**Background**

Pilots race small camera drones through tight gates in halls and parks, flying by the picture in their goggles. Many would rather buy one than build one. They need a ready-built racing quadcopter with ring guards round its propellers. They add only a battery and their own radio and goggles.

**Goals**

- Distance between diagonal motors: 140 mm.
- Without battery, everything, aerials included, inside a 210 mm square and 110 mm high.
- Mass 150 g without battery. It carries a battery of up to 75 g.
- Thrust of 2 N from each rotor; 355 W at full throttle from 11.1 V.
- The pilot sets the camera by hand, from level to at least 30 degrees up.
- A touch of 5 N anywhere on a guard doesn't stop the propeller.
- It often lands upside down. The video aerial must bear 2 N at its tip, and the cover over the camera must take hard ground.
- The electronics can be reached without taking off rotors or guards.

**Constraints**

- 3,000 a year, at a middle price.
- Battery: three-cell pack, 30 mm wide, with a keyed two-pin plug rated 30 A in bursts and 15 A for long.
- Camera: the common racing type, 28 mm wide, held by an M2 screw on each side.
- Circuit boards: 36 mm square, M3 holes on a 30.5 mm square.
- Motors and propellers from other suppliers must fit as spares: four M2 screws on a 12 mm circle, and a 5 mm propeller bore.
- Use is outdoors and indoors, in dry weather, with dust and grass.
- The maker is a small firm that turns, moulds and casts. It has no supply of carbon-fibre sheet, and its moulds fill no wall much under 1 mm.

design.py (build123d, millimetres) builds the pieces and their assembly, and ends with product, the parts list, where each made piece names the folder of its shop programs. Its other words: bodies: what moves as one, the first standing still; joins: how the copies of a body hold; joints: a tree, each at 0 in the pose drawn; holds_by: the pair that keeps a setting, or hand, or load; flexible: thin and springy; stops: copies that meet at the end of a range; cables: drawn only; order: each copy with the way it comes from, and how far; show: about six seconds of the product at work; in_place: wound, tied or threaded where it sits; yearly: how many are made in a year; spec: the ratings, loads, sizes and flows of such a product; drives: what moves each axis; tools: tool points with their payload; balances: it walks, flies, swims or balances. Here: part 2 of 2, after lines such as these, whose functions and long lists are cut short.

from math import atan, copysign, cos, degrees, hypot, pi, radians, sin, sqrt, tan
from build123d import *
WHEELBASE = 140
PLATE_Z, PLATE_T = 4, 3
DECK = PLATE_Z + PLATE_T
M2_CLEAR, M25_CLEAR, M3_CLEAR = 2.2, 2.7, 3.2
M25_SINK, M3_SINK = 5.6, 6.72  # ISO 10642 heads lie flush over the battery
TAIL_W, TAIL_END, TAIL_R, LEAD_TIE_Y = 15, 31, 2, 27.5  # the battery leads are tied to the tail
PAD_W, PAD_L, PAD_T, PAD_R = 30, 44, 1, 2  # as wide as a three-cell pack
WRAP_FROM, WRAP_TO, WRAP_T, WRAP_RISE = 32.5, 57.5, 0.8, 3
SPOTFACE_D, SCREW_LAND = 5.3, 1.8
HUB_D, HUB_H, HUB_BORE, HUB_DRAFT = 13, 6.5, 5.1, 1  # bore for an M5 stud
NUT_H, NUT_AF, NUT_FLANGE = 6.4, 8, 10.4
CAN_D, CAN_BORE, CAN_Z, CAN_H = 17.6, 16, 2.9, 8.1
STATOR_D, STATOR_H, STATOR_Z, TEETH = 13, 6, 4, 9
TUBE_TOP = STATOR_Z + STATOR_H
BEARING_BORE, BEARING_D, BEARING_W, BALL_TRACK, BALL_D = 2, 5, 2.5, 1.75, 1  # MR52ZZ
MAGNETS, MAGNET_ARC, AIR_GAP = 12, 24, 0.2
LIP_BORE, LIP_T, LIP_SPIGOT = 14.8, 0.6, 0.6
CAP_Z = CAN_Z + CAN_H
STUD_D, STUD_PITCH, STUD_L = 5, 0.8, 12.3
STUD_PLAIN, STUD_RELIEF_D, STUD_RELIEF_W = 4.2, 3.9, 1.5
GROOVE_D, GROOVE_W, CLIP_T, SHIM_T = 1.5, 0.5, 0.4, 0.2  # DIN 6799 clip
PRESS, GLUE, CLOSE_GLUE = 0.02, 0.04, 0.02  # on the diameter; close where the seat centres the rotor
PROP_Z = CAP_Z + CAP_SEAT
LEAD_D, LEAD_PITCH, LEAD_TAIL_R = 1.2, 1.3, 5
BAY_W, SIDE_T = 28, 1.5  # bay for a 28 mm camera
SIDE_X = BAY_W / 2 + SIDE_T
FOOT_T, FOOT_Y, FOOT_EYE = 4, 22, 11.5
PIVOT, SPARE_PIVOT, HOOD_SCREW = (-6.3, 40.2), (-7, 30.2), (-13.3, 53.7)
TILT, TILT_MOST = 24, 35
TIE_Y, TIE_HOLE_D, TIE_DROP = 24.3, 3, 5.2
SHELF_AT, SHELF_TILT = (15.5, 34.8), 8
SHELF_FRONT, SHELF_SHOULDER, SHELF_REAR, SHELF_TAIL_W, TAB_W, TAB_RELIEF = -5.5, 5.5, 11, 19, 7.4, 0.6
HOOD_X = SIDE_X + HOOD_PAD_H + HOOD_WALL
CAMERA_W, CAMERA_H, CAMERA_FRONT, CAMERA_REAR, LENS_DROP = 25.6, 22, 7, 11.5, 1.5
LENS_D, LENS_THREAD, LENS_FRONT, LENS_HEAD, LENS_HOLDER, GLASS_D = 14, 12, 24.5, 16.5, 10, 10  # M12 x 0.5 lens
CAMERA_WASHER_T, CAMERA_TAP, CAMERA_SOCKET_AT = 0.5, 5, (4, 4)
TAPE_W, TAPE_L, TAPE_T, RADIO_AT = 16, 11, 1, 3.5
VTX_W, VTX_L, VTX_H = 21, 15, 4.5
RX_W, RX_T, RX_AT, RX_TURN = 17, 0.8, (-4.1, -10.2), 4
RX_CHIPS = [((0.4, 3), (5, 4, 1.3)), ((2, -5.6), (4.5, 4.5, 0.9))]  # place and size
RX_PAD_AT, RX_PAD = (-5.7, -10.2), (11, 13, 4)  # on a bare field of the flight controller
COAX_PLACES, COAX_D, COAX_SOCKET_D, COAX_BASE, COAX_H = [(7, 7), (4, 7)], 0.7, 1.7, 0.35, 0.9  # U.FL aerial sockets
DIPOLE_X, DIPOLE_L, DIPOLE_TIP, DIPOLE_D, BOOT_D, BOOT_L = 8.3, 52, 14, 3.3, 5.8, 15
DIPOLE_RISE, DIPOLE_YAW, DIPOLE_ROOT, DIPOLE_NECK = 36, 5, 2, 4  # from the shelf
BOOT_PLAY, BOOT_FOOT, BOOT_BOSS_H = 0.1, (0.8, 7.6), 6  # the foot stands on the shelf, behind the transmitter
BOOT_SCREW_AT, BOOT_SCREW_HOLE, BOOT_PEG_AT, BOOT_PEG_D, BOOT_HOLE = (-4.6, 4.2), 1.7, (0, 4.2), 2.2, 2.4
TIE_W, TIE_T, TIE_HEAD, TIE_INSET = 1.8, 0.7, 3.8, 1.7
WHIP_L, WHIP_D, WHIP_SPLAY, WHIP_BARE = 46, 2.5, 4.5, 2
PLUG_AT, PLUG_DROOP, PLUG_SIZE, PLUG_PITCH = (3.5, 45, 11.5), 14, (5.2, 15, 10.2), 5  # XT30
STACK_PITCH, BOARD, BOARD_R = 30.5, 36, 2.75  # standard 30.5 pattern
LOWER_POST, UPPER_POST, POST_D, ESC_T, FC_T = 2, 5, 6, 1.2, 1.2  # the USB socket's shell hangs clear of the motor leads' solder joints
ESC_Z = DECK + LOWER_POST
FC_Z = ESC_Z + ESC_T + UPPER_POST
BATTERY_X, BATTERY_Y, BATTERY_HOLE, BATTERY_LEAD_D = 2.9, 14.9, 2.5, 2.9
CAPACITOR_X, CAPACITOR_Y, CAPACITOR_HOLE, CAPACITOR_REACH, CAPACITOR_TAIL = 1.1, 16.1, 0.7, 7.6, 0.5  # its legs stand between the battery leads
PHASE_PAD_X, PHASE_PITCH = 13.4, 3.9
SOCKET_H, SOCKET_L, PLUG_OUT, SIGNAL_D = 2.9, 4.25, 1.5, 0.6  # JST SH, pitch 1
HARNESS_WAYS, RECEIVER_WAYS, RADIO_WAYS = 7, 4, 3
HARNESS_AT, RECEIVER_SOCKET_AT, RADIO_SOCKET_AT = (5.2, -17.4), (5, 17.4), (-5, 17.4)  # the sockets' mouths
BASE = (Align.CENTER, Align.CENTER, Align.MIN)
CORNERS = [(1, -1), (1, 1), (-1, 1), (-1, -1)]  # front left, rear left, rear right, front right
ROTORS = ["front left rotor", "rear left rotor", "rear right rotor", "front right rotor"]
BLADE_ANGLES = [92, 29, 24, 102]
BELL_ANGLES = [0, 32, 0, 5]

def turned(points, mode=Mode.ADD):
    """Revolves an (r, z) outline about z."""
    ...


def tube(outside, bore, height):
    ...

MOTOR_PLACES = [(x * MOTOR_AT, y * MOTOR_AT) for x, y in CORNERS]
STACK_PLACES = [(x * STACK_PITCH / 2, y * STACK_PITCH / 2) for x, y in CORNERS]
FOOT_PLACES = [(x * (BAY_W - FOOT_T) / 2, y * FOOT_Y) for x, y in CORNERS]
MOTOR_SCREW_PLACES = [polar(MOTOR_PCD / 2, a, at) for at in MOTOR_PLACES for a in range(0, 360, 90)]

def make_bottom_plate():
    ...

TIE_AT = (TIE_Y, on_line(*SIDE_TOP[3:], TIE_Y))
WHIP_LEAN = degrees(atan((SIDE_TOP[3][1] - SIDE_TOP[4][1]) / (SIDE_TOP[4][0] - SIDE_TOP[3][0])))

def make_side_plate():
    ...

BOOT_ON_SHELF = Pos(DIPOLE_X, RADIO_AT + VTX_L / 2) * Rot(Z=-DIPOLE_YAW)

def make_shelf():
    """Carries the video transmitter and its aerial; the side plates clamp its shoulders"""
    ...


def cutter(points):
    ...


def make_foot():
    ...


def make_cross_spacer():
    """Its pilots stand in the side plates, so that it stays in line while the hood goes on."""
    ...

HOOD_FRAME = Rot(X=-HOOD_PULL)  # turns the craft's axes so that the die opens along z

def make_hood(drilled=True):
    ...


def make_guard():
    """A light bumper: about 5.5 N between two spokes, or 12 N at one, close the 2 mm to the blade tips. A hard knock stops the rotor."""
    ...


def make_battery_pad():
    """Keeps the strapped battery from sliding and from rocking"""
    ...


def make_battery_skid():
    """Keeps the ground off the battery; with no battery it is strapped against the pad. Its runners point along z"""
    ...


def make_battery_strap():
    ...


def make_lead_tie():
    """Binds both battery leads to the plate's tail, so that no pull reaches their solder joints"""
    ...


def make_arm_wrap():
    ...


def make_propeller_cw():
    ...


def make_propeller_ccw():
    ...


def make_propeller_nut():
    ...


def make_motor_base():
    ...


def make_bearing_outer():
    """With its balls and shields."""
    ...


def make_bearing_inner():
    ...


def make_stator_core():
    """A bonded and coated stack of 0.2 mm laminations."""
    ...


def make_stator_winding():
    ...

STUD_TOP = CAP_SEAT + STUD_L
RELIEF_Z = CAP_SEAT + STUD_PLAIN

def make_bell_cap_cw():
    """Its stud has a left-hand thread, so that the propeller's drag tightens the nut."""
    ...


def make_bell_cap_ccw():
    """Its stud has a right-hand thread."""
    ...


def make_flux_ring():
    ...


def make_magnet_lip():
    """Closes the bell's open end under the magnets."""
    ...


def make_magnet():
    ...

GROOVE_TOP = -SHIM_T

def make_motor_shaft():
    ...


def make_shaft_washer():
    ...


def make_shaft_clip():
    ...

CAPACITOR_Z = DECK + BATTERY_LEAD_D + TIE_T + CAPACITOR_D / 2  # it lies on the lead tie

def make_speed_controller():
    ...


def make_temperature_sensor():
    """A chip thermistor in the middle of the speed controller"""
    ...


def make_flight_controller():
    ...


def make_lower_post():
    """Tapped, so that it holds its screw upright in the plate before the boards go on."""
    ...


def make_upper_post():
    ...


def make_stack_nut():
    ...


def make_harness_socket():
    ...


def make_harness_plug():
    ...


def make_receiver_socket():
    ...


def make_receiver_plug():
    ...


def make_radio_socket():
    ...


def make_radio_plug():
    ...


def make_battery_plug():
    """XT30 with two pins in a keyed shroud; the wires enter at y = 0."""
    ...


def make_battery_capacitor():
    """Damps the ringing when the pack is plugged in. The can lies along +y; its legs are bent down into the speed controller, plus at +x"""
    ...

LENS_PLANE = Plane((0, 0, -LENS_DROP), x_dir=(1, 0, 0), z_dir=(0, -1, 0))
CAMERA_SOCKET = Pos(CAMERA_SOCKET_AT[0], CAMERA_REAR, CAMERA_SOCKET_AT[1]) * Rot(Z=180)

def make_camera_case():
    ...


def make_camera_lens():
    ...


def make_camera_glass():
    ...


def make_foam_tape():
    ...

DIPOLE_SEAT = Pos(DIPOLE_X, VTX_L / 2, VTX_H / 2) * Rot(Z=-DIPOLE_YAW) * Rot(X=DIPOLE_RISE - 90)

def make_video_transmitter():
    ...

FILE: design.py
def make_receiver():
    with BuildPart() as unit:
        Box(RX_W, RX_W, RX_T, align=BASE)
        for at, size in RX_CHIPS:
            with Locations((*at, RX_T)):
                Box(*size, align=BASE)
        with Locations((0.4, 3, RX_T)), GridLocations(1.27, 5, 4, 2):
            Box(0.4, 1.2, 0.6, align=BASE)
        with Locations((-6, 1.3, RX_T)), GridLocations(0, 3.3, 1, 3):
            Box(2, 1.5, 0.1, align=BASE)
        with Locations((-2, -5.4, RX_T), (5.8, -4.6, RX_T)), GridLocations(0, 1.4, 1, 3):
            Box(1.2, 0.6, 0.5, align=BASE)
        with Locations(*[(*at, RX_T) for at in COAX_PLACES]):
            Box(2.6, 2.6, COAX_BASE, align=BASE)
            Cylinder(COAX_SOCKET_D / 2, COAX_BASE + COAX_H, align=BASE)
    return unit.part


def make_aerial_plug():
    """U.FL plug; its lead leaves along +y."""
    with BuildPart() as cap:
        Cylinder(COAX_SOCKET_D / 2 + 0.3, COAX_H + 0.4, align=BASE)
        Box(1.2, 3, COAX_H + 0.4, align=(Align.CENTER, Align.MIN, Align.MIN))
        Cylinder((COAX_SOCKET_D - PRESS) / 2, COAX_H, align=BASE, mode=Mode.SUBTRACT)
    return cap.part


def make_receiver_pad():
    with BuildPart() as pad:
        Box(*RX_PAD, align=BASE)
    return pad.part


def make_video_aerial():
    r, tip = DIPOLE_D / 2, DIPOLE_L - DIPOLE_TIP
    with BuildPart() as aerial:
        turned([(0, -DIPOLE_ROOT), (0.8, -DIPOLE_ROOT), (0.8, 2), (r, DIPOLE_NECK), (r, tip - 1), (r - 0.45, tip + 0.5), (r - 0.55, DIPOLE_L - 4), (0.4, DIPOLE_L), (0, DIPOLE_L)])
    return aerial.part


def make_aerial_boot():
    """Takes a knock on the aerial into the shelf, past the solder joint. It stands on z = 0, located by a peg."""
    axis = Pos(Z=TAPE_T + VTX_H / 2) * Rot(X=DIPOLE_RISE - 90)
    bore = (DIPOLE_D + BOOT_PLAY) / 2
    neck = bore + 0.8
    height = lambda y: TAPE_T + VTX_H / 2 + y * tan(radians(DIPOLE_RISE))
    front, rear = BOOT_FOOT
    with BuildPart() as boot:
        with BuildSketch(Plane.YZ):
            Polygon((front, 0), (rear, 0), (rear, height(rear)), (DIPOLE_NECK, height(DIPOLE_NECK)), (DIPOLE_NECK, 2), (front, 2), align=None)
        extrude(amount=neck - 0.3, both=True)
        with Locations(axis):
            add(cutter([(0, DIPOLE_NECK), (neck, DIPOLE_NECK), (BOOT_D / 2, BOOT_L - 4), (BOOT_D / 2, BOOT_L, 0.5), (0, BOOT_L)]))
        with BuildSketch():
            with Locations(BOOT_SCREW_AT):
                Circle(2.4)
                Rectangle(-BOOT_SCREW_AT[0] - bore, 3, align=(Align.MIN, Align.CENTER))
                Circle(BOOT_SCREW_HOLE / 2, mode=Mode.SUBTRACT)
        extrude(amount=BOOT_BOSS_H)
        with Locations(Pos(BOOT_PEG_AT) * Rot(X=180)):
            add(cutter([(0, 0), (BOOT_PEG_D / 2, 0), (BOOT_PEG_D / 2, SIDE_T - 0.3), (BOOT_PEG_D / 2 - 0.3, SIDE_T), (0, SIDE_T)]))
        with Locations(axis):
            Cylinder(bore, 2 * BOOT_L, align=BASE, mode=Mode.SUBTRACT)
    return boot.part


WHIP_FOOT = Pos(-TIE_INSET, 0, TIE_HEAD) * Rot(Y=WHIP_SPLAY)


def make_aerial_tie():
    """A cable tie round the side plate's top edge; its tail, cut to length, is the aerial's mast."""
    drop = TIE_DROP - sqrt(TIE_HOLE_D ** 2 - TIE_W ** 2) / 2
    with BuildPart() as tie:
        with BuildSketch(Plane.XZ), Locations((0, -drop / 2)):
            RectangleRounded(SIDE_T + 2 * TIE_T, drop + 2 * TIE_T, TIE_T)
            Rectangle(SIDE_T, drop, mode=Mode.SUBTRACT)
        extrude(amount=TIE_W / 2, both=True)
        with Locations((0.7 - TIE_INSET, 0)):
            Box(TIE_HEAD + 0.6, TIE_HEAD, TIE_HEAD, align=BASE)
        with Locations(WHIP_FOOT * Pos(Z=-1)):
            Box(TIE_T, TIE_W, WHIP_L - 1, align=BASE)
    return tie.part


COAX_LANE = -(TIE_T + COAX_D) / 2


def make_aerial_sleeve():
    """Shrunk over the tie's tail and the aerial wire beside it."""
    with BuildPart() as sleeve:
        with BuildSketch():
            Circle(WHIP_D / 2)
        extrude(amount=WHIP_L - WHIP_BARE - 1)
        with BuildSketch():
            Rectangle(TIE_T, TIE_W)
            SlotCenterPoint((COAX_LANE / 2, 0), (COAX_LANE, 0), COAX_D)
        extrude(amount=WHIP_L - WHIP_BARE - 2, mode=Mode.SUBTRACT)
    return sleeve.part


# ---------------------------------------------------------------- screws

def screw(d, length, head, key=0):
    """head: the (r, z) outline from its rim; key: across the hexagon socket, or 0 for a cross recess."""
    top = head[-1][1]
    with BuildPart() as part:
        turned([(0, -length), (0.38 * d, -length), (d / 2, 0.12 * d - length), (d / 2, 0), *head, (0, top)])
        with BuildSketch(Plane.XY.offset(top)) as recess:
            if key:
                RegularPolygon(key / 2, 6, major_radius=False)
            else:
                Rectangle(1.1 * d, 0.25 * d)
                Rectangle(0.25 * d, 1.1 * d)
        extrude(recess.sketch, amount=-0.62 * top, mode=Mode.SUBTRACT)
    return part.part


BUTTON_M3 = [(2.85, 0), (2.85, 0.35), (2.2, 1.35, 2.5), (1.25, 1.65)]
PAN_M2 = [(2, 0), (2, 1.4, 0.8), (1.15, 1.6)]
MOTOR_SCREW_L, MOTOR_WASHER_D, MOTOR_WASHER_T = 7, 5, 0.3


def countersunk(d, length, sink, key):
    """ISO 10642; the origin is the middle of the head's top."""
    with BuildPart() as part:
        turned([(0, -length), (0.38 * d, -length), (d / 2, 0.12 * d - length), (d / 2, (d - sink) / 2), (sink / 2, 0), (0, 0)])
        with BuildSketch():
            RegularPolygon(key / 2, 6, major_radius=False)
        extrude(amount=-0.4 * d, mode=Mode.SUBTRACT)
    return part.part


def make_motor_screw():
    """With its captive washer. Tightened to 0.08 N m, it presses the guard's land with 200 N, 13 MPa."""
    washer = [(MOTOR_WASHER_D / 2, 0), (MOTOR_WASHER_D / 2, MOTOR_WASHER_T)]
    return screw(2, MOTOR_SCREW_L - MOTOR_WASHER_T, washer + [(r, z + MOTOR_WASHER_T, *edge) for r, z, *edge in PAN_M2])


def make_foot_screw():
    return countersunk(2.5, 8, M25_SINK, 1.5)


def make_boot_screw():
    return screw(2.2, 6.5, [(2.1, 0), (2.1, 1.6, 0.8), (1.4, 1.8)])


def make_side_screw():
    return screw(3, 5, BUTTON_M3, 2)


def make_hood_screw():
    return screw(3, 8, BUTTON_M3, 2)


def make_stack_screw():
    return countersunk(3, 14, M3_SINK, 2)


def make_camera_screw():
    return screw(2, 6, PAN_M2)


def make_camera_washer():
    """A light spring, pressed 0.2 from its free height: its 12 N hold the tilt until a finger puts 1.5 N on the lens. Drawn flat"""
    return tube(5, M2_CLEAR, CAMERA_WASHER_T)


# ---------------------------------------------------------------- places

def facing(side, x, y, z):
    """A place on the left (1) or right (-1) of the pod, with z pointing outward."""
    return Location(Plane((side * x, y, z), x_dir=(0, 1, 0), z_dir=(side, 0, 0)))


SIDES = (1, -1)
ARMS = [Rot(Z=45 * y * (2 - x)) for x, y in CORNERS]
MOTORS = [arm * Pos(WHEELBASE / 2, 0, DECK) * Rot(Z=180) for arm in ARMS]
BELLS = [Pos(*at, DECK) * Rot(Z=a) for at, a in zip(MOTOR_PLACES, BELL_ANGLES)]
PROPS = [Pos(*at, DECK + PROP_Z) * Rot(Z=a) for at, a in zip(MOTOR_PLACES, BLADE_ANGLES)]
FEET = [Location(Plane((x - FOOT_T / 2 * (1 if y > 0 else -1), y, DECK), x_dir=(0, y, 0), z_dir=(y, 0, 0))) for x, y in FOOT_PLACES]
CAMERA = Pos(0, *PIVOT) * Rot(X=-TILT)
SHELF = Pos(0, *SHELF_AT) * Rot(X=SHELF_TILT)
ABOVE_SHELF = SHELF * Pos(0, RADIO_AT, SIDE_T / 2)
VTX = ABOVE_SHELF * Pos(Z=TAPE_T)
FC_TOP = FC_Z + FC_T
RX = Pos(*RX_AT, FC_TOP + RX_PAD[2]) * Rot(Z=RX_TURN)
AERIAL_PLUGS = [RX * Pos(*at, RX_T + COAX_BASE) for at in COAX_PLACES]
BOOT = SHELF * Pos(Z=SIDE_T / 2) * BOOT_ON_SHELF
DIPOLE = VTX * DIPOLE_SEAT
TIES = [Pos(side * (SIDE_X - SIDE_T / 2), *TIE_AT) * Rot(X=-WHIP_LEAN) * Rot(Z=90 - 90 * side) for side in SIDES]
BATTERY_PLUG = Pos(PLUG_AT) * Rot(X=-PLUG_DROOP)
HARNESS = [Pos(*HARNESS_AT, z) for z in (ESC_Z + ESC_T, FC_TOP)]
RECEIVER_SOCKET, RADIO_SOCKET = (Pos(*at, FC_TOP) * Rot(Z=180) for at in (RECEIVER_SOCKET_AT, RADIO_SOCKET_AT))
FLIP = Rot(X=180)

if __name__ == "__main__":
    side_plate, foot, guard, wrap = make_side_plate(), make_foot(), make_guard(), make_arm_wrap()
    base, core, winding, outer, inner = make_motor_base(), make_stator_core(), make_stator_winding(), make_bearing_outer(), make_bearing_inner()
    cap_cw, cap_ccw, flux_ring, lip, magnet = make_bell_cap_cw(), make_bell_cap_ccw(), make_flux_ring(), make_magnet_lip(), make_magnet()
    shaft, shaft_washer, clip = make_motor_shaft(), make_shaft_washer(), make_shaft_clip()
    prop_cw, prop_ccw, black_nut, silver_nut = make_propeller_cw(), make_propeller_ccw(), make_propeller_nut(), make_propeller_nut()
    lower_post, upper_post, stack_nut = make_lower_post(), make_upper_post(), make_stack_nut()
    harness_socket, harness_plug, radio_plug, aerial_plug = make_harness_socket(), make_harness_plug(), make_radio_plug(), make_aerial_plug()
    tie, sleeve, camera_washer = make_aerial_tie(), make_aerial_sleeve(), make_camera_washer()
    motor_screw, foot_screw, side_screw = make_motor_screw(), make_foot_screw(), make_side_screw()
    hood_screw, stack_screw, camera_screw = make_hood_screw(), make_stack_screw(), make_camera_screw()
    assembly = Compound(children=[
        Pos(Z=PLATE_Z) * make_bottom_plate(),  # Bottom plate-1
        Pos(Z=PLATE_Z - PAD_T) * make_battery_pad(),  # Battery pad-1
        Pos(Z=PLATE_Z - PAD_T) * FLIP * make_battery_skid(),  # Battery skid-1
        Pos(Z=PLATE_Z) * make_battery_strap(),  # Battery strap-1
        *[arm * Pos(Z=PLATE_Z) * wrap for arm in ARMS],  # Arm wrap
        *[Pos(at) * guard for at in MOTOR_PLACES],  # Guard
        *[Pos(*at, PLATE_Z - SCREW_LAND) * FLIP * motor_screw for at in MOTOR_SCREW_PLACES],  # Motor screw
        *[at * base for at in MOTORS],  # Motor base
        *[at * Pos(Z=STATOR_Z) * core for at in MOTORS],  # Stator core
        *[at * Pos(Z=STATOR_Z) * winding for at in MOTORS],  # Stator winding
        *[at * Pos(Z=z) * outer for at in MOTORS for z in (0, TUBE_TOP - BEARING_W)],  # Bearing outer ring
        *[at * Pos(Z=z) * inner for at in BELLS for z in (0, TUBE_TOP - BEARING_W)],  # Bearing inner ring
        *[at * shaft for at in BELLS],  # Motor shaft
        *[at * Pos(Z=z) * shaft_washer for at in BELLS for z in (-SHIM_T, TUBE_TOP)],  # Shaft washer
        *[at * Pos(Z=GROOVE_TOP - CLIP_T) * clip for at in BELLS],  # Shaft clip
        *[at * Pos(Z=CAP_Z) * cap_cw for at in BELLS[::2]],  # Bell cap CW
        *[at * Pos(Z=CAP_Z) * cap_ccw for at in BELLS[1::2]],  # Bell cap CCW
        *[at * Pos(Z=CAN_Z) * flux_ring for at in BELLS],  # Flux ring
        *[at * Pos(Z=CAN_Z) * lip for at in BELLS],  # Magnet lip
        *[at * Pos(Z=CAN_Z + LIP_SPIGOT) * Rot(Z=360 / MAGNETS * k) * magnet for at in BELLS for k in range(MAGNETS)],  # Magnet
        *[at * prop_cw for at in PROPS[::2]],  # Propeller CW
        *[at * prop_ccw for at in PROPS[1::2]],  # Propeller CCW
        *[at * Pos(Z=PROP_Z + HUB_H) * black_nut for at in BELLS[::2]],  # Black nut
        *[at * Pos(Z=PROP_Z + HUB_H) * silver_nut for at in BELLS[1::2]],  # Silver nut
        *[Pos(*at, PLATE_Z) * FLIP * stack_screw for at in STACK_PLACES],  # Stack screw
        *[Pos(*at, DECK) * lower_post for at in STACK_PLACES],  # Lower post
        Pos(Z=ESC_Z) * make_speed_controller(),  # Speed controller-1
        Pos(Z=ESC_Z + ESC_T) * make_temperature_sensor(),  # Temperature sensor-1
        *[Pos(*at, ESC_Z + ESC_T) * upper_post for at in STACK_PLACES],  # Upper post
        Pos(Z=FC_Z) * make_flight_controller(),  # Flight controller-1
        *[Pos(*at, FC_TOP) * stack_nut for at in STACK_PLACES],  # Stack nut
        *[at * harness_socket for at in HARNESS],  # Harness socket
        *[at * harness_plug for at in HARNESS],  # Harness plug
        RECEIVER_SOCKET * make_receiver_socket(),  # Receiver socket-1
        RECEIVER_SOCKET * make_receiver_plug(),  # Receiver plug-1
        RADIO_SOCKET * make_radio_socket(),  # Radio socket-1
        RADIO_SOCKET * radio_plug,  # Radio plug-1
        CAMERA * CAMERA_SOCKET * radio_plug,  # Radio plug-2
        BATTERY_PLUG * make_battery_plug(),  # Battery plug-1
        Pos(0, LEAD_TIE_Y, PLATE_Z) * make_lead_tie(),  # Lead tie-1
        Pos(0, CAPACITOR_Y + CAPACITOR_REACH, CAPACITOR_Z) * make_battery_capacitor(),  # Battery capacitor-1
        *[at * foot for at in FEET],  # Foot
        *[Pos(*at, PLATE_Z) * FLIP * foot_screw for at in FOOT_PLACES],  # Foot screw
        *[facing(1, x, 0, 0) * side_plate for x in (BAY_W / 2, -SIDE_X)],  # Side plate
        *[facing(x, SIDE_X, y * FOOT_Y, DECK + FOOT_EYE) * side_screw for x, y in CORNERS],  # Side screw
        facing(1, 0, *HOOD_SCREW) * make_cross_spacer(),  # Cross spacer-1
        HOOD_FRAME.inverse() * make_hood(),  # Hood-1
        *[facing(side, HOOD_X, *HOOD_SCREW) * hood_screw for side in SIDES],  # Hood screw
        CAMERA * make_camera_case(),  # Camera case-1
        CAMERA * LENS_PLANE.location * make_camera_lens(),  # Camera lens-1
        CAMERA * LENS_PLANE.location * Pos(Z=LENS_FRONT - 2.5) * make_camera_glass(),  # Camera glass-1
        *[facing(side, SIDE_X, *PIVOT) * camera_washer for side in SIDES],  # Camera washer
        *[facing(side, SIDE_X + CAMERA_WASHER_T, *PIVOT) * camera_screw for side in SIDES],  # Camera screw
        SHELF * Pos(Z=-SIDE_T / 2) * make_shelf(),  # Shelf-1
        ABOVE_SHELF * make_foam_tape(),  # Foam tape-1
        VTX * make_video_transmitter(),  # Video transmitter-1
        Pos(*RX_PAD_AT, FC_TOP) * make_receiver_pad(),  # Receiver pad-1
        RX * make_receiver(),  # Receiver-1
        *[at * aerial_plug for at in AERIAL_PLUGS],  # Aerial plug
        DIPOLE * make_video_aerial(),  # Video aerial-1
        BOOT * make_aerial_boot(),  # Aerial boot-1
        BOOT * Pos(*BOOT_SCREW_AT, -SIDE_T) * FLIP * make_boot_screw(),  # Boot screw-1
        *[at * tie for at in TIES],  # Aerial tie
        *[at * WHIP_FOOT * Pos(Z=WHIP_BARE) * sleeve for at in TIES],  # Aerial sleeve
    ])


def copies(name, first, last=None):
    return [f"{name}-{k}" for k in range(first, (last or first) + 1)]


def share(name, motor, each=1):
    """The copies that belong to one motor, 0 to 3."""
    return copies(name, motor * each + 1, (motor + 1) * each)


def handed(k):
    """Bell cap, propeller and nut of one motor."""
    hand, colour = (("CW", "Black"), ("CCW", "Silver"))[k % 2]
    return [f"{name}-{k // 2 + 1}" for name in (f"Bell cap {hand}", f"Propeller {hand}", f"{colour} nut")]


def rotor_copies(k):
    counts = {"Motor shaft": 1, "Flux ring": 1, "Magnet lip": 1, "Magnet": MAGNETS, "Bearing inner ring": 2, "Shaft washer": 2, "Shaft clip": 1}
    return handed(k) + [copy for name, each in counts.items() for copy in share(name, k, each)]


def motor_joins(k):
    """Bearings, stator and flux ring are bonded with retaining compound, the magnets and their lip with epoxy."""
    n, cap = k + 1, handed(k)[0]
    return [[f"Stator core-{n}", f"Motor base-{n}", "glue"], [f"Motor shaft-{n}", cap, "press"], [f"Flux ring-{n}", cap, "glue"],
            [f"Magnet lip-{n}", f"Flux ring-{n}", "glue"], [f"Shaft clip-{n}", f"Motor shaft-{n}", "snap"], [f"Arm wrap-{n}", "Bottom plate-1", "glue"],
            *[[ring, f"Motor base-{n}", "glue"] for ring in share("Bearing outer ring", k, 2)],
            *[[magnet, f"Flux ring-{n}", "glue"] for magnet in share("Magnet", k, MAGNETS)]]


UP, DOWN, LEFT, RIGHT, AHEAD, BEHIND = [0, 0, 1], [0, 0, -1], [1, 0, 0], [-1, 0, 0], [0, -1, 0], [0, 1, 0]


def way(place, direction):
    """A direction in a piece's coordinates, as it points in the craft."""
    return list((place * Pos(*direction)).position - place.position)


def put(names, source=None, travel=20):
    step = {"put": [names] if isinstance(names, str) else names}
    return step | {"from": source, "travel": travel} if source else step


def motor_steps(k):
    """The magnets go into the cap's comb north and south in turn; each bell is then spun and balanced with putty in the cap's recess."""
    n = k + 1
    bearings = [list(pair) for pair in zip(share("Bearing outer ring", k, 2), share("Bearing inner ring", k, 2))]
    washers = share("Shaft washer", k, 2)
    return [{"group": f"bell {n}", "steps": [put(handed(k)[0]), put(f"Motor shaft-{n}", DOWN, 10), put(f"Flux ring-{n}", DOWN),
                                             put(share("Magnet", k, MAGNETS), DOWN), put(f"Magnet lip-{n}", DOWN, 10)]},
            {"group": f"motor {n}", "steps": [put(f"Motor base-{n}"), put(bearings[0], DOWN, 5), put(bearings[1], UP, 5),
                                              put([f"Stator core-{n}", f"Stator winding-{n}"], UP, 12), put(washers[1], UP, 5), put(f"@bell {n}", UP),
                                              put(washers[0], DOWN, 5), put(f"Shaft clip-{n}", way(BELLS[k], (-1, 0, 0)), 12)]}]


def cable(d, colour, *stations):
    """Each station is a point, a direction and, if it isn't the frame, its body."""
    return {"d": d, "finish": f"{colour} rubber", "through": [[(*body, "frame")[0], list(at), list(Vector(to).normalized())] for at, to, *body in stations]}


def spot(place, at, direction, *body):
    return (tuple((place * Pos(*at)).position), way(place, direction), *body)


def motor_lead(k, phase):
    """From a pad on top of the speed controller, round the board's ear, along the arm and into the motor's base."""
    x, y = CORNERS[k]
    lane, low = (phase - 1) * LEAD_PITCH, DECK + LEAD_D / 2 + 0.1
    row, high, out = (2.5 - phase) * PHASE_PITCH, ESC_Z + ESC_T + LEAD_D / 2, BOARD / 2 + 2.5 * LEAD_PITCH + lane
    arm = lambda r: spot(ARMS[k], (r, -lane * x * y, low), (1, 0, 0))
    return cable(LEAD_D, ("white", "black", "red")[phase], ((x * PHASE_PAD_X, y * row, high), (x, 0, 0)),
                 ((x * out, y * (row + 4 + 1.5 * phase), low + 1.7 - 0.3 * phase), (x * 0.2, y, -0.25)), arm(WRAP_FROM), arm(WRAP_TO), arm(WHEELBASE / 2 - LEAD_TAIL_R - 0.4))


def battery_lead(side):
    """Soldered through the speed controller and tied down to the plate's tail."""
    r = BATTERY_LEAD_D / 2
    return cable(BATTERY_LEAD_D, "red" if side > 0 else "black", ((side * BATTERY_X, BATTERY_Y, ESC_Z + ESC_T + r + 0.4), BEHIND),
                 ((side * r, LEAD_TIE_Y, DECK + r), (0, 1, -0.1)), spot(BATTERY_PLUG, (0, 0, side * PLUG_PITCH / 2), (0, 1, 0.2)))


def pin(ways, k, out=0, up=0):
    """Where the wire of pin k + 1 leaves a plug, or a point further along it, in the socket's coordinates."""
    return k - (ways - 1) / 2, -PLUG_OUT - out, SOCKET_H / 2 + up


def harness_wire(k):
    bow = (FC_T + UPPER_POST) / 2
    return cable(SIGNAL_D, ("red", "black", *["white"] * 4, "yellow")[k], spot(HARNESS[0], pin(HARNESS_WAYS, k), AHEAD),
                 spot(HARNESS[0], pin(HARNESS_WAYS, k, bow, bow), UP), spot(HARNESS[1], pin(HARNESS_WAYS, k), BEHIND))


def receiver_wire(k):
    at = lambda *more: pin(RECEIVER_WAYS, k, *more)
    return cable(SIGNAL_D, ("red", "black", "yellow", "white")[k], spot(RECEIVER_SOCKET, at(), AHEAD), spot(RECEIVER_SOCKET, at(2.5, 2.5), UP),
                 spot(RECEIVER_SOCKET, at(0, 5), BEHIND), spot(RX, (RX_W / 2 + 3.8 - 0.8 * k, RX_W / 2, 1.5), AHEAD),
                 spot(RX, (RX_W / 2 - 0.7, -2.5 + 1.8 * k, RX_T + SIGNAL_D / 2), (-1, -1, 0)))


def transmitter_wire(k):
    """Behind the shelf and down to its plug, which is put in once the pod stands."""
    x = RADIO_SOCKET_AT[0] - pin(RADIO_WAYS, k)[0]
    return cable(SIGNAL_D, ("red", "black", "white")[k], spot(RADIO_SOCKET, pin(RADIO_WAYS, k), AHEAD), spot(RADIO_SOCKET, pin(RADIO_WAYS, k, 9, 8), UP),
                 spot(VTX, (x, VTX_L / 2 + 3, -1), UP), spot(VTX, (x, VTX_L / 2 - 0.5, 1.6 + SIGNAL_D), AHEAD))


def camera_wire(k):
    """With a loop that lets the camera tilt."""
    return cable(SIGNAL_D, ("red", "black", "yellow")[k], spot(CAMERA * CAMERA_SOCKET, pin(RADIO_WAYS, k), AHEAD, "camera"),
                 spot(VTX, (-2, -3.5 - 0.8 * k, 7), RIGHT), spot(VTX, (-9.8, 1 - k, 1.6), DOWN))


def aerial_wire(side):
    """The receiver's aerial, from its plug to the tip of its sleeve. The loop under the shelf lets the pod be lifted clear before it is unplugged."""
    tie, lane = TIES[side < 0], 2 * side
    return cable(COAX_D, "black", spot(AERIAL_PLUGS[side < 0], (0, 3, 0.7), BEHIND), ((lane, 17, 22.5), BEHIND), ((lane, 20, 25.5), UP), ((lane, 17, 28.5), AHEAD),
                 ((3 * lane, 11, 29.5), (side, 0, 0.2)), ((side * 11.5, 20, 31), BEHIND), spot(SHELF, (side * 11.5, SHELF_REAR - 2, 0), UP),
                 spot(tie, (-TIE_INSET - TIE_HEAD / 2 - 0.3, 0, TIE_HEAD - 1), (0.1, 0, 1)), spot(tie * WHIP_FOOT, (COAX_LANE, 0, WHIP_BARE), UP),
                 spot(tie * WHIP_FOOT, (COAX_LANE, 0, WHIP_L - 2.5), UP))


CARBON = {"material": "phenolic laminate", "finish": "#29292c plastic"}
RED_ALLOY = {"material": "aluminium 6061-T6", "finish": "#c4161c anodised aluminium"}
# The threads of Bell cap CW and Black nut are left-hand; this list gives no hand
STUD_THREAD = [{"male": True, "d": STUD_D, "pitch": STUD_PITCH, "from": [0, 0, STUD_TOP], "to": [0, 0, RELIEF_Z + STUD_RELIEF_W]}]
NUT = {"material": "aluminium 6061-T6", "grams": 0.7, "threads": [{"male": False, "d": STUD_D, "pitch": STUD_PITCH, "from": [0, 0, 0], "to": [0, 0, NUT_H - 0.5]}]}
BEARING = {"bought": "ball bearing MR52ZZ 2 x 5 x 2.5", "material": "bearing steel", "finish": "steel"}
STATOR = "wound stator of a brushless motor 1306, 9 teeth, 3400 rpm/V, 11.1 V 12 A"
CAMERA_UNIT = "FPV camera 28 mm, CMOS 600 lines, 120 degree lens, 5 V 0.1 A"
NYLON = {"material": "PA6", "finish": "black plastic"}
JST = {"material": "PA6", "finish": "white plastic"}
PLUGGED = [*zip(copies("Harness plug", 1, 2), copies("Harness socket", 1, 2)), ("Receiver plug-1", "Receiver socket-1"), ("Radio plug-1", "Radio socket-1"),
           ("Radio plug-2", "Camera case-1"), *[(name, "Receiver-1") for name in copies("Aerial plug", 1, 2)]]
TORQUE_PER_AMP, RPM_PER_VOLT, VOLTS, PEAK_AMPS, STEADY_AMPS = 0.0028, 3400, 11.1, 12, 8

product = {
    "name": "140 mm FPV racing quadcopter with ring guards",
    "yearly": 3000,
    "pieces": {
        "Bottom plate": {"folder": "bottom_plate", **CARBON},
        "Side plate": {"folder": "side_plate", **CARBON},
        "Shelf": {"folder": "shelf", **CARBON},
        "Foot": {"folder": "foot", "material": "aluminium 6061-T6", "finish": "aluminium"},
        "Cross spacer": {"folder": "cross_spacer", **RED_ALLOY},
        "Hood": {"folder": "hood", "material": "aluminium A380", "finish": "#f0201a paint"},
        "Guard": {"folder": "guard", "material": "PC", "finish": "#ee1c28 plastic"},
        "Propeller CW": {"folder": "propeller_cw", "material": "PC", "finish": "#ff6a35 plastic"},
        "Propeller CCW": {"folder": "propeller_ccw", "material": "PC", "finish": "#ff6a35 plastic"},
        "Aerial boot": {"folder": "aerial_boot", "material": "PA12", "finish": "#4a4a52 plastic"},
        "Battery pad": {"folder": "battery_pad", "material": "rubber", "finish": "black rubber"},
        "Battery skid": {"folder": "battery_skid", "material": "PC", "finish": "black plastic"},
        "Motor base": {"folder": "motor_base", "material": "aluminium 6061-T6", "finish": "#1c1c1f anodised aluminium"},
        "Bell cap CW": {"folder": "bell_cap_cw", **RED_ALLOY, "threads": STUD_THREAD},
        "Bell cap CCW": {"folder": "bell_cap_ccw", **RED_ALLOY, "threads": STUD_THREAD},
        "Flux ring": {"folder": "flux_ring", "material": "mild steel S235", "finish": "blackened steel"},
        "Magnet lip": {"folder": "magnet_lip", **RED_ALLOY},
        "Motor shaft": {"folder": "motor_shaft", "material": "stainless steel 420", "finish": "stainless steel"},
        "Speed controller": {"folder": "speed_controller", "material": "FR4", "finish": "black plastic"},
        "Flight controller": {"folder": "flight_controller", "material": "FR4", "finish": "black plastic"},
        "Stator core": {"bought": STATOR, "material": "electrical steel", "finish": "#3f6b4c paint", "grams": 2.4},
        "Stator winding": {"bought": STATOR, "material": "copper", "finish": "copper", "grams": 1.6},
        "Magnet": {"bought": "arc magnet N52H 3.1 x 6.6 x 1.3, nickel plated, in marked sets of 6 north and 6 south", "material": "neodymium", "finish": "nickel", "grams": 0.19},
        "Bearing outer ring": {**BEARING, "grams": 0.13},
        "Bearing inner ring": {**BEARING, "grams": 0.07},
        "Shaft washer": {"bought": "brass shim washer 2 x 3.4 x 0.2", "material": "brass", "finish": "brass", "grams": 0.01},
        "Shaft clip": {"bought": "DIN6799 1.5", "flexible": True},
        "Black nut": {"bought": "flanged nylon-insert lock nut M5, aluminium, left-hand, black", "finish": "#1c1c1f anodised aluminium", **NUT},
        "Silver nut": {"bought": "flanged nylon-insert lock nut M5, aluminium, right-hand, bright", "finish": "aluminium", **NUT},
        # The machine screws are bought with a nylon locking patch, which doesn't craze polycarbonate
        "Motor screw": {"bought": "pan head screw M2 x 7 with captive washer 5 x 0.3", "material": "steel", "finish": "blackened steel", "grams": 0.3,
                        "threads": [{"male": True, "d": 2, "pitch": 0.4, "from": [0, 0, MOTOR_WASHER_T - MOTOR_SCREW_L], "to": [0, 0, 0]}]},
        "Foot screw": {"bought": "ISO10642 M2.5x8", "finish": "nickel"},
        "Boot screw": {"bought": "TAPPING 2.2x6.5", "finish": "blackened steel"},
        "Side screw": {"bought": "ISO7380 M3x5", "finish": "nickel"},
        "Hood screw": {"bought": "ISO7380 M3x8", "finish": "nickel"},
        "Stack screw": {"bought": "ISO10642 M3x14", "finish": "blackened steel"},
        "Camera screw": {"bought": "ISO7045 M2x6", "finish": "nickel"},
        "Camera washer": {"bought": "wave spring washer 2.2 x 5 x 0.15, free height 0.7, 60 N/mm", "material": "spring steel", "finish": "nickel", "grams": 0.02},
        "Stack nut": {"bought": "ISO4035 M3", "finish": "blackened steel"},
        "Lower post": {"bought": "knurled round spacer M3 x 2, tapped, outside 6, nylon", **NYLON, "grams": 0.05,
                       "threads": [{"male": False, "d": 3, "pitch": 0.5, "from": [0, 0, 0], "to": [0, 0, LOWER_POST]}]},
        "Upper post": {"bought": "round spacer M3 x 5, bore 3.2, outside 6, nylon", **NYLON, "grams": 0.11},
        "Temperature sensor": {"bought": "chip thermistor NTC 10 kilohm, 1.6 x 0.8 x 0.8, glass-coated", "material": "glass", "finish": "black plastic", "grams": 0.01},
        "Harness socket": {"bought": "JST SH socket SM07B-SRSS-TB, 7 ways, 1 A", **JST, "grams": 0.13},
        "Harness plug": {"bought": "JST SH plug SHR-07V-S, 7 ways, 1 A", **JST, "grams": 0.09},
        "Receiver socket": {"bought": "JST SH socket SM04B-SRSS-TB, 4 ways, 1 A", **JST, "grams": 0.09},
        "Receiver plug": {"bought": "JST SH plug SHR-04V-S, 4 ways, 1 A", **JST, "grams": 0.06},
        "Radio socket": {"bought": "JST SH socket SM03B-SRSS-TB, 3 ways, 1 A", **JST, "grams": 0.08},
        "Radio plug": {"bought": "JST SH plug SHR-03V-S, 3 ways, 1 A", **JST, "grams": 0.05},
        "Battery plug": {"bought": "battery plug XT30 for a three-cell pack of 11.1 V, 2 pins, 30 A", "material": "PA6", "finish": "#f7c04a plastic", "grams": 1.1},
        "Battery capacitor": {"bought": "polymer capacitor 220 uF 25 V, radial 6.3 x 9, sleeved, ESR 25 milliohm, ripple 3 A", "material": "aluminium",
                              "finish": "black plastic", "grams": 0.5},
        "Battery strap": {"bought": "hook-and-loop battery strap 10 x 180", "material": "fabric", "finish": "black fabric", "grams": 1.2},
        "Arm wrap": {"bought": "black cloth harness tape, 25 wide", "material": "fabric", "finish": "#2a2a2e fabric", "grams": 0.25},
        "Camera case": {"bought": CAMERA_UNIT, "material": "ABS", "finish": "black plastic", "grams": 5.5,
                        "threads": [{"male": False, "d": 2, "pitch": 0.4, "from": [s * BAY_W / 2, 0, 0], "to": [s * (BAY_W / 2 - CAMERA_TAP), 0, 0]} for s in SIDES]
                        + [{"male": False, "d": LENS_THREAD, "pitch": 0.5, "from": [0, -LENS_HOLDER, -LENS_DROP], "to": [0, 0, -LENS_DROP]}]},
        "Camera lens": {"bought": CAMERA_UNIT, "material": "ABS", "finish": "#4a4a52 plastic", "grams": 2.6,
                        "threads": [{"male": True, "d": LENS_THREAD, "pitch": 0.5, "from": [0, 0, 2], "to": [0, 0, LENS_HEAD]}]},
        "Camera glass": {"bought": CAMERA_UNIT, "material": "glass", "finish": "#10121e paint", "grams": 0.3},
        "Foam tape": {"bought": "double-sided foam pad 16 x 11 x 1", "material": "foam", "finish": "grey foam", "grams": 0.05},

        "Receiver pad": {"bought": "double-sided foam pad 11 x 13 x 4", "material": "foam", "finish": "black foam", "grams": 0.08},
        "Video transmitter": {"bought": "video transmitter 5.8 GHz, 25 to 200 mW, 5 V 0.35 A", "material": "FR4", "finish": "tin", "grams": 2.3},
        "Receiver": {"bought": "radio receiver 2.4 GHz, serial link with telemetry, 5 V 0.05 A", "material": "FR4", "finish": "#45454b plastic", "grams": 1},
        "Aerial plug": {"bought": "U.FL plug on a coaxial aerial lead of 0.7, 110 long", "material": "brass", "finish": "brass", "grams": 0.03},
        "Video aerial": {"bought": "sleeve dipole aerial 5.8 GHz", "material": "PVC", "finish": "#f23a4a plastic", "grams": 0.8},
        "Lead tie": {"bought": "cable tie 1.8 x 80, nylon, tail cut off", **NYLON, "grams": 0.1, "flexible": True},
        "Aerial tie": {"bought": "cable tie 1.8 x 80, nylon", **NYLON, "grams": 0.15, "flexible": True},
        "Aerial sleeve": {"bought": "heat-shrink sleeve 43 long, 2.5 across when shrunk", "material": "PVC", "finish": "#26262b plastic", "grams": 0.2},
    },
    "bodies": {"frame": ["Bottom plate-1"], **{name: rotor_copies(k) for k, name in enumerate(ROTORS)},
               "camera": ["Camera case-1", "Camera lens-1", "Camera glass-1", "Radio plug-2", *copies("Camera screw", 1, 2)]},
    "joins": [*[join for k in range(4) for join in motor_joins(k)],
              ["Camera glass-1", "Camera lens-1", "glue"],
              ["Camera lens-1", "Camera case-1", "glue"],
              ["Battery pad-1", "Bottom plate-1", "glue"],
              ["Battery strap-1", "Bottom plate-1", "tie"],  # threaded through two slots and closed by hook and loop
              ["Battery strap-1", "Battery skid-1", "tie"],
              ["Lead tie-1", "Bottom plate-1", "tie"],
              ["Harness socket-1", "Speed controller-1", "solder"],
              ["Temperature sensor-1", "Speed controller-1", "solder"],
              ["Battery capacitor-1", "Speed controller-1", "solder"],
              ["Battery capacitor-1", "Lead tie-1", "glue"],  # bedded on the tie and the leads in neutral-cure silicone
              *[[name, "Flight controller-1", "solder"] for name in ("Harness socket-2", "Receiver socket-1", "Radio socket-1")],
              *[[*pair, "press"] for pair in PLUGGED],  # friction ribs, parted by hand
              ["Shelf-1", "Side plate-2", "glue"],  # one tab only, so that the left plate still comes off
              ["Foam tape-1", "Shelf-1", "glue"], ["Video transmitter-1", "Foam tape-1", "glue"],
              ["Receiver pad-1", "Flight controller-1", "glue"], ["Receiver-1", "Receiver pad-1", "glue"],
              ["Video aerial-1", "Aerial boot-1", "glue"], ["Video aerial-1", "Video transmitter-1", "solder"],
              *[[f"Aerial tie-{n}", f"Side plate-{n}", "tie"] for n in (1, 2)],
              *[[f"Aerial sleeve-{n}", f"Aerial tie-{n}", "crimp"] for n in (1, 2)]],  # shrunk on by heat
    "joints": [*[{"name": name, "type": "hinge", "on": "frame", "moves": name, "at": [*at, DECK], "axis": UP} for name, at in zip(ROTORS, MOTOR_PLACES)],
               {"name": "camera tilt", "type": "hinge", "on": "frame", "moves": "camera", "at": [0, *PIVOT], "axis": RIGHT,
                "range": [-TILT, TILT_MOST - TILT], "holds_by": ["Camera case-1", "Side plate-1"]}],
    "stops": [{"joint": "camera tilt", "at": at, "between": ["Camera case-1", "Side plate-1"]} for at in (-TILT, TILT_MOST - TILT)],
    "drives": [{"joint": name, "by": [f"Stator winding-{k + 1}", f"Flux ring-{k + 1}"], "rated": TORQUE_PER_AMP * STEADY_AMPS,
                "peak": TORQUE_PER_AMP * PEAK_AMPS, "speed": RPM_PER_VOLT * VOLTS * 6, "brake": False} for k, name in enumerate(ROTORS)],  # speed without load
    "tools": [{"on": "Bottom plate-1", "at": [0, 0, PLATE_Z - PAD_T], "payload_kg": 0.075}],  # the flight battery
    "balances": True,
    # Battery rail: the pilot's three-cell pack, 11.1 V, through the XT30 plug and two 16 AWG leads straight to the speed controller, whose copper
    #   bears 40 A for long. A hover takes about 7 A. Two shunts measure the sum, and the flight controller eases the throttle to hold it to the plug's
    #   30 A in bursts and 15 A for long; one motor may still take its 12 A while it speeds up.
    #   A 220 uF capacitor at the battery pads keeps the rail under 15 V when a full pack is plugged in; transistors and gate drivers bear 20 V.
    #   The pack is not part of the craft. Before it is flat a buzzer sounds, and its voltage and used charge go to the pilot's radio by telemetry.
    # 5 V rail, 2 A: step-down converter on the flight controller; it feeds buzzer, receiver, video transmitter and, through that, the camera.
    # 3.3 V rails: a regulator of 0.6 A on the flight controller, for processor, gyro and log memory, and one of 0.15 A on the speed controller.
    # Motors 1 to 4: one 12 A channel of the speed controller each, by three thin-wall 24 AWG leads; position comes from back EMF, braking is electrical.
    #   The speed controller reads its own thermistor and eases the motors back from 100 degrees C.
    # Harness: battery voltage and ground for the flight controller alone (0.35 A), four throttle signals, current.
    #   Receiver: 5 V, ground, serial in and out. Transmitter: 5 V, ground, control. Camera: 5 V, ground, video.
    # Stopping: the radio's arming switch or loss of signal stops the motors; pulling the plug isolates. There is no switch, fuse, brake or fan.
    "cables": [*[motor_lead(k, phase) for k in range(4) for phase in range(3)], *map(battery_lead, SIDES), *map(harness_wire, range(HARNESS_WAYS)),
               *map(receiver_wire, range(RECEIVER_WAYS)), *map(transmitter_wire, range(RADIO_WAYS)), *map(camera_wire, range(RADIO_WAYS)), *map(aerial_wire, SIDES)],
    "order": [
        *[group for k in range(4) for group in motor_steps(k)],
        {"group": "speed controller", "steps": [put("Speed controller-1"), put(["Harness socket-1", "Temperature sensor-1"], UP)]},
        {"group": "flight controller", "steps": [put("Flight controller-1"), put(["Harness socket-2", "Receiver socket-1", "Radio socket-1"], UP)]},
        {"group": "transmitter", "steps": [put("Shelf-1"), put("Foam tape-1", way(SHELF, UP)), put("Video transmitter-1", way(SHELF, UP)),
                                           put("Aerial boot-1", way(SHELF, UP)), put("Boot screw-1", way(SHELF, DOWN)), put("Video aerial-1", way(DIPOLE, UP))]},
        {"group": "camera", "steps": [put(["Camera case-1", "Camera lens-1", "Camera glass-1"]), put("Radio plug-2", way(CAMERA, BEHIND), 6)]},
        # The aerial wires are laid along the ties' tails before the sleeves are shrunk on; their plugs hang out under the pod.
        {"group": "pod", "steps": [put("Side plate-2"), put("@transmitter", LEFT), put("@camera", LEFT), put("Cross spacer-1", LEFT), put("Side plate-1", LEFT),
                                   put("Camera washer-1", LEFT), put("Camera screw-1", LEFT), put("Camera washer-2", RIGHT), put("Camera screw-2", RIGHT),
                                   put("Hood-1", way(HOOD_FRAME.inverse(), UP), 40), put("Hood screw-1", LEFT), put("Hood screw-2", RIGHT),
                                   {"put": copies("Aerial tie", 1, 2), "in_place": "tied"},
                                   *[put(f"Aerial sleeve-{n}", way(tie * WHIP_FOOT, UP), 50) for n, tie in zip((1, 2), TIES)]]},
        put("Bottom plate-1"), put("Battery pad-1", DOWN),
        *[step for k, arm in enumerate(ARMS) for step in (
            {"put": [f"Guard-{k + 1}"], "path": [[0, 0, -9], way(arm, (60, 0, 0))]}, put(f"@motor {k + 1}", UP, 30), put(share("Motor screw", k, 4), DOWN))],
        put(copies("Stack screw", 1, 4), DOWN), put(copies("Lower post", 1, 4), UP), put("@speed controller", UP),
        # The battery and motor leads are now soldered from above, with the board in its place; the capacitor's legs share the battery leads' joints.
        put("Battery plug-1", BEHIND), {"put": ["Lead tie-1"], "in_place": "tied"}, put("Battery capacitor-1", UP),
        put(copies("Upper post", 1, 4), UP), put("@flight controller", UP), put(copies("Stack nut", 1, 4), UP),
        put(copies("Foot", 1, 4), UP), put(copies("Foot screw", 1, 4), DOWN), put(copies("Harness plug", 1, 2), AHEAD),
        # The strap, drawn through the plate before the boards went on, is now closed round the skid.
        put("Battery skid-1", DOWN), {"put": ["Battery strap-1"], "in_place": "threaded"},
        put("Receiver pad-1", UP), put("Receiver-1", UP), put("Receiver plug-1", BEHIND),
        # The pod is held just clear of the guards while its aerials are plugged in.
        put(copies("Aerial plug", 1, 2), UP, 4), put("@pod", UP, 25), put(copies("Side screw", 1, 2), LEFT), put(copies("Side screw", 3, 4), RIGHT),
        put("Radio plug-1", BEHIND, 15),
        {"put": copies("Arm wrap", 1, 4), "in_place": "wound"},
        put([handed(k)[1] for k in range(4)], UP), put([handed(k)[2] for k in range(4)], UP),
    ],
    "show": [{"move": {"camera tilt": -TILT}, "seconds": 0.8}, {"move": {"camera tilt": TILT_MOST - TILT}, "seconds": 1},
             {"move": {"camera tilt": 0, **{name: 360 * (-1) ** (k + 1) for k, name in enumerate(ROTORS)}}, "seconds": 1.2},
             {"move": {name: 3240 * (-1) ** (k + 1) for k, name in enumerate(ROTORS)}, "seconds": 3, "steady": True}],
    "spec": {"grams": 150, "size": [182, 182, None], "volts": VOLTS, "watts": 4 * STEADY_AMPS * VOLTS,
             "loads": [*[{"on": handed(k)[1], "newtons": 2, "way": UP} for k in range(4)],  # thrust
                       {"on": "Video aerial-1", "newtons": 2, "way": DOWN, "at": list((DIPOLE * Pos(Z=DIPOLE_L - 1)).position)}]},  # the craft lies on its back
}
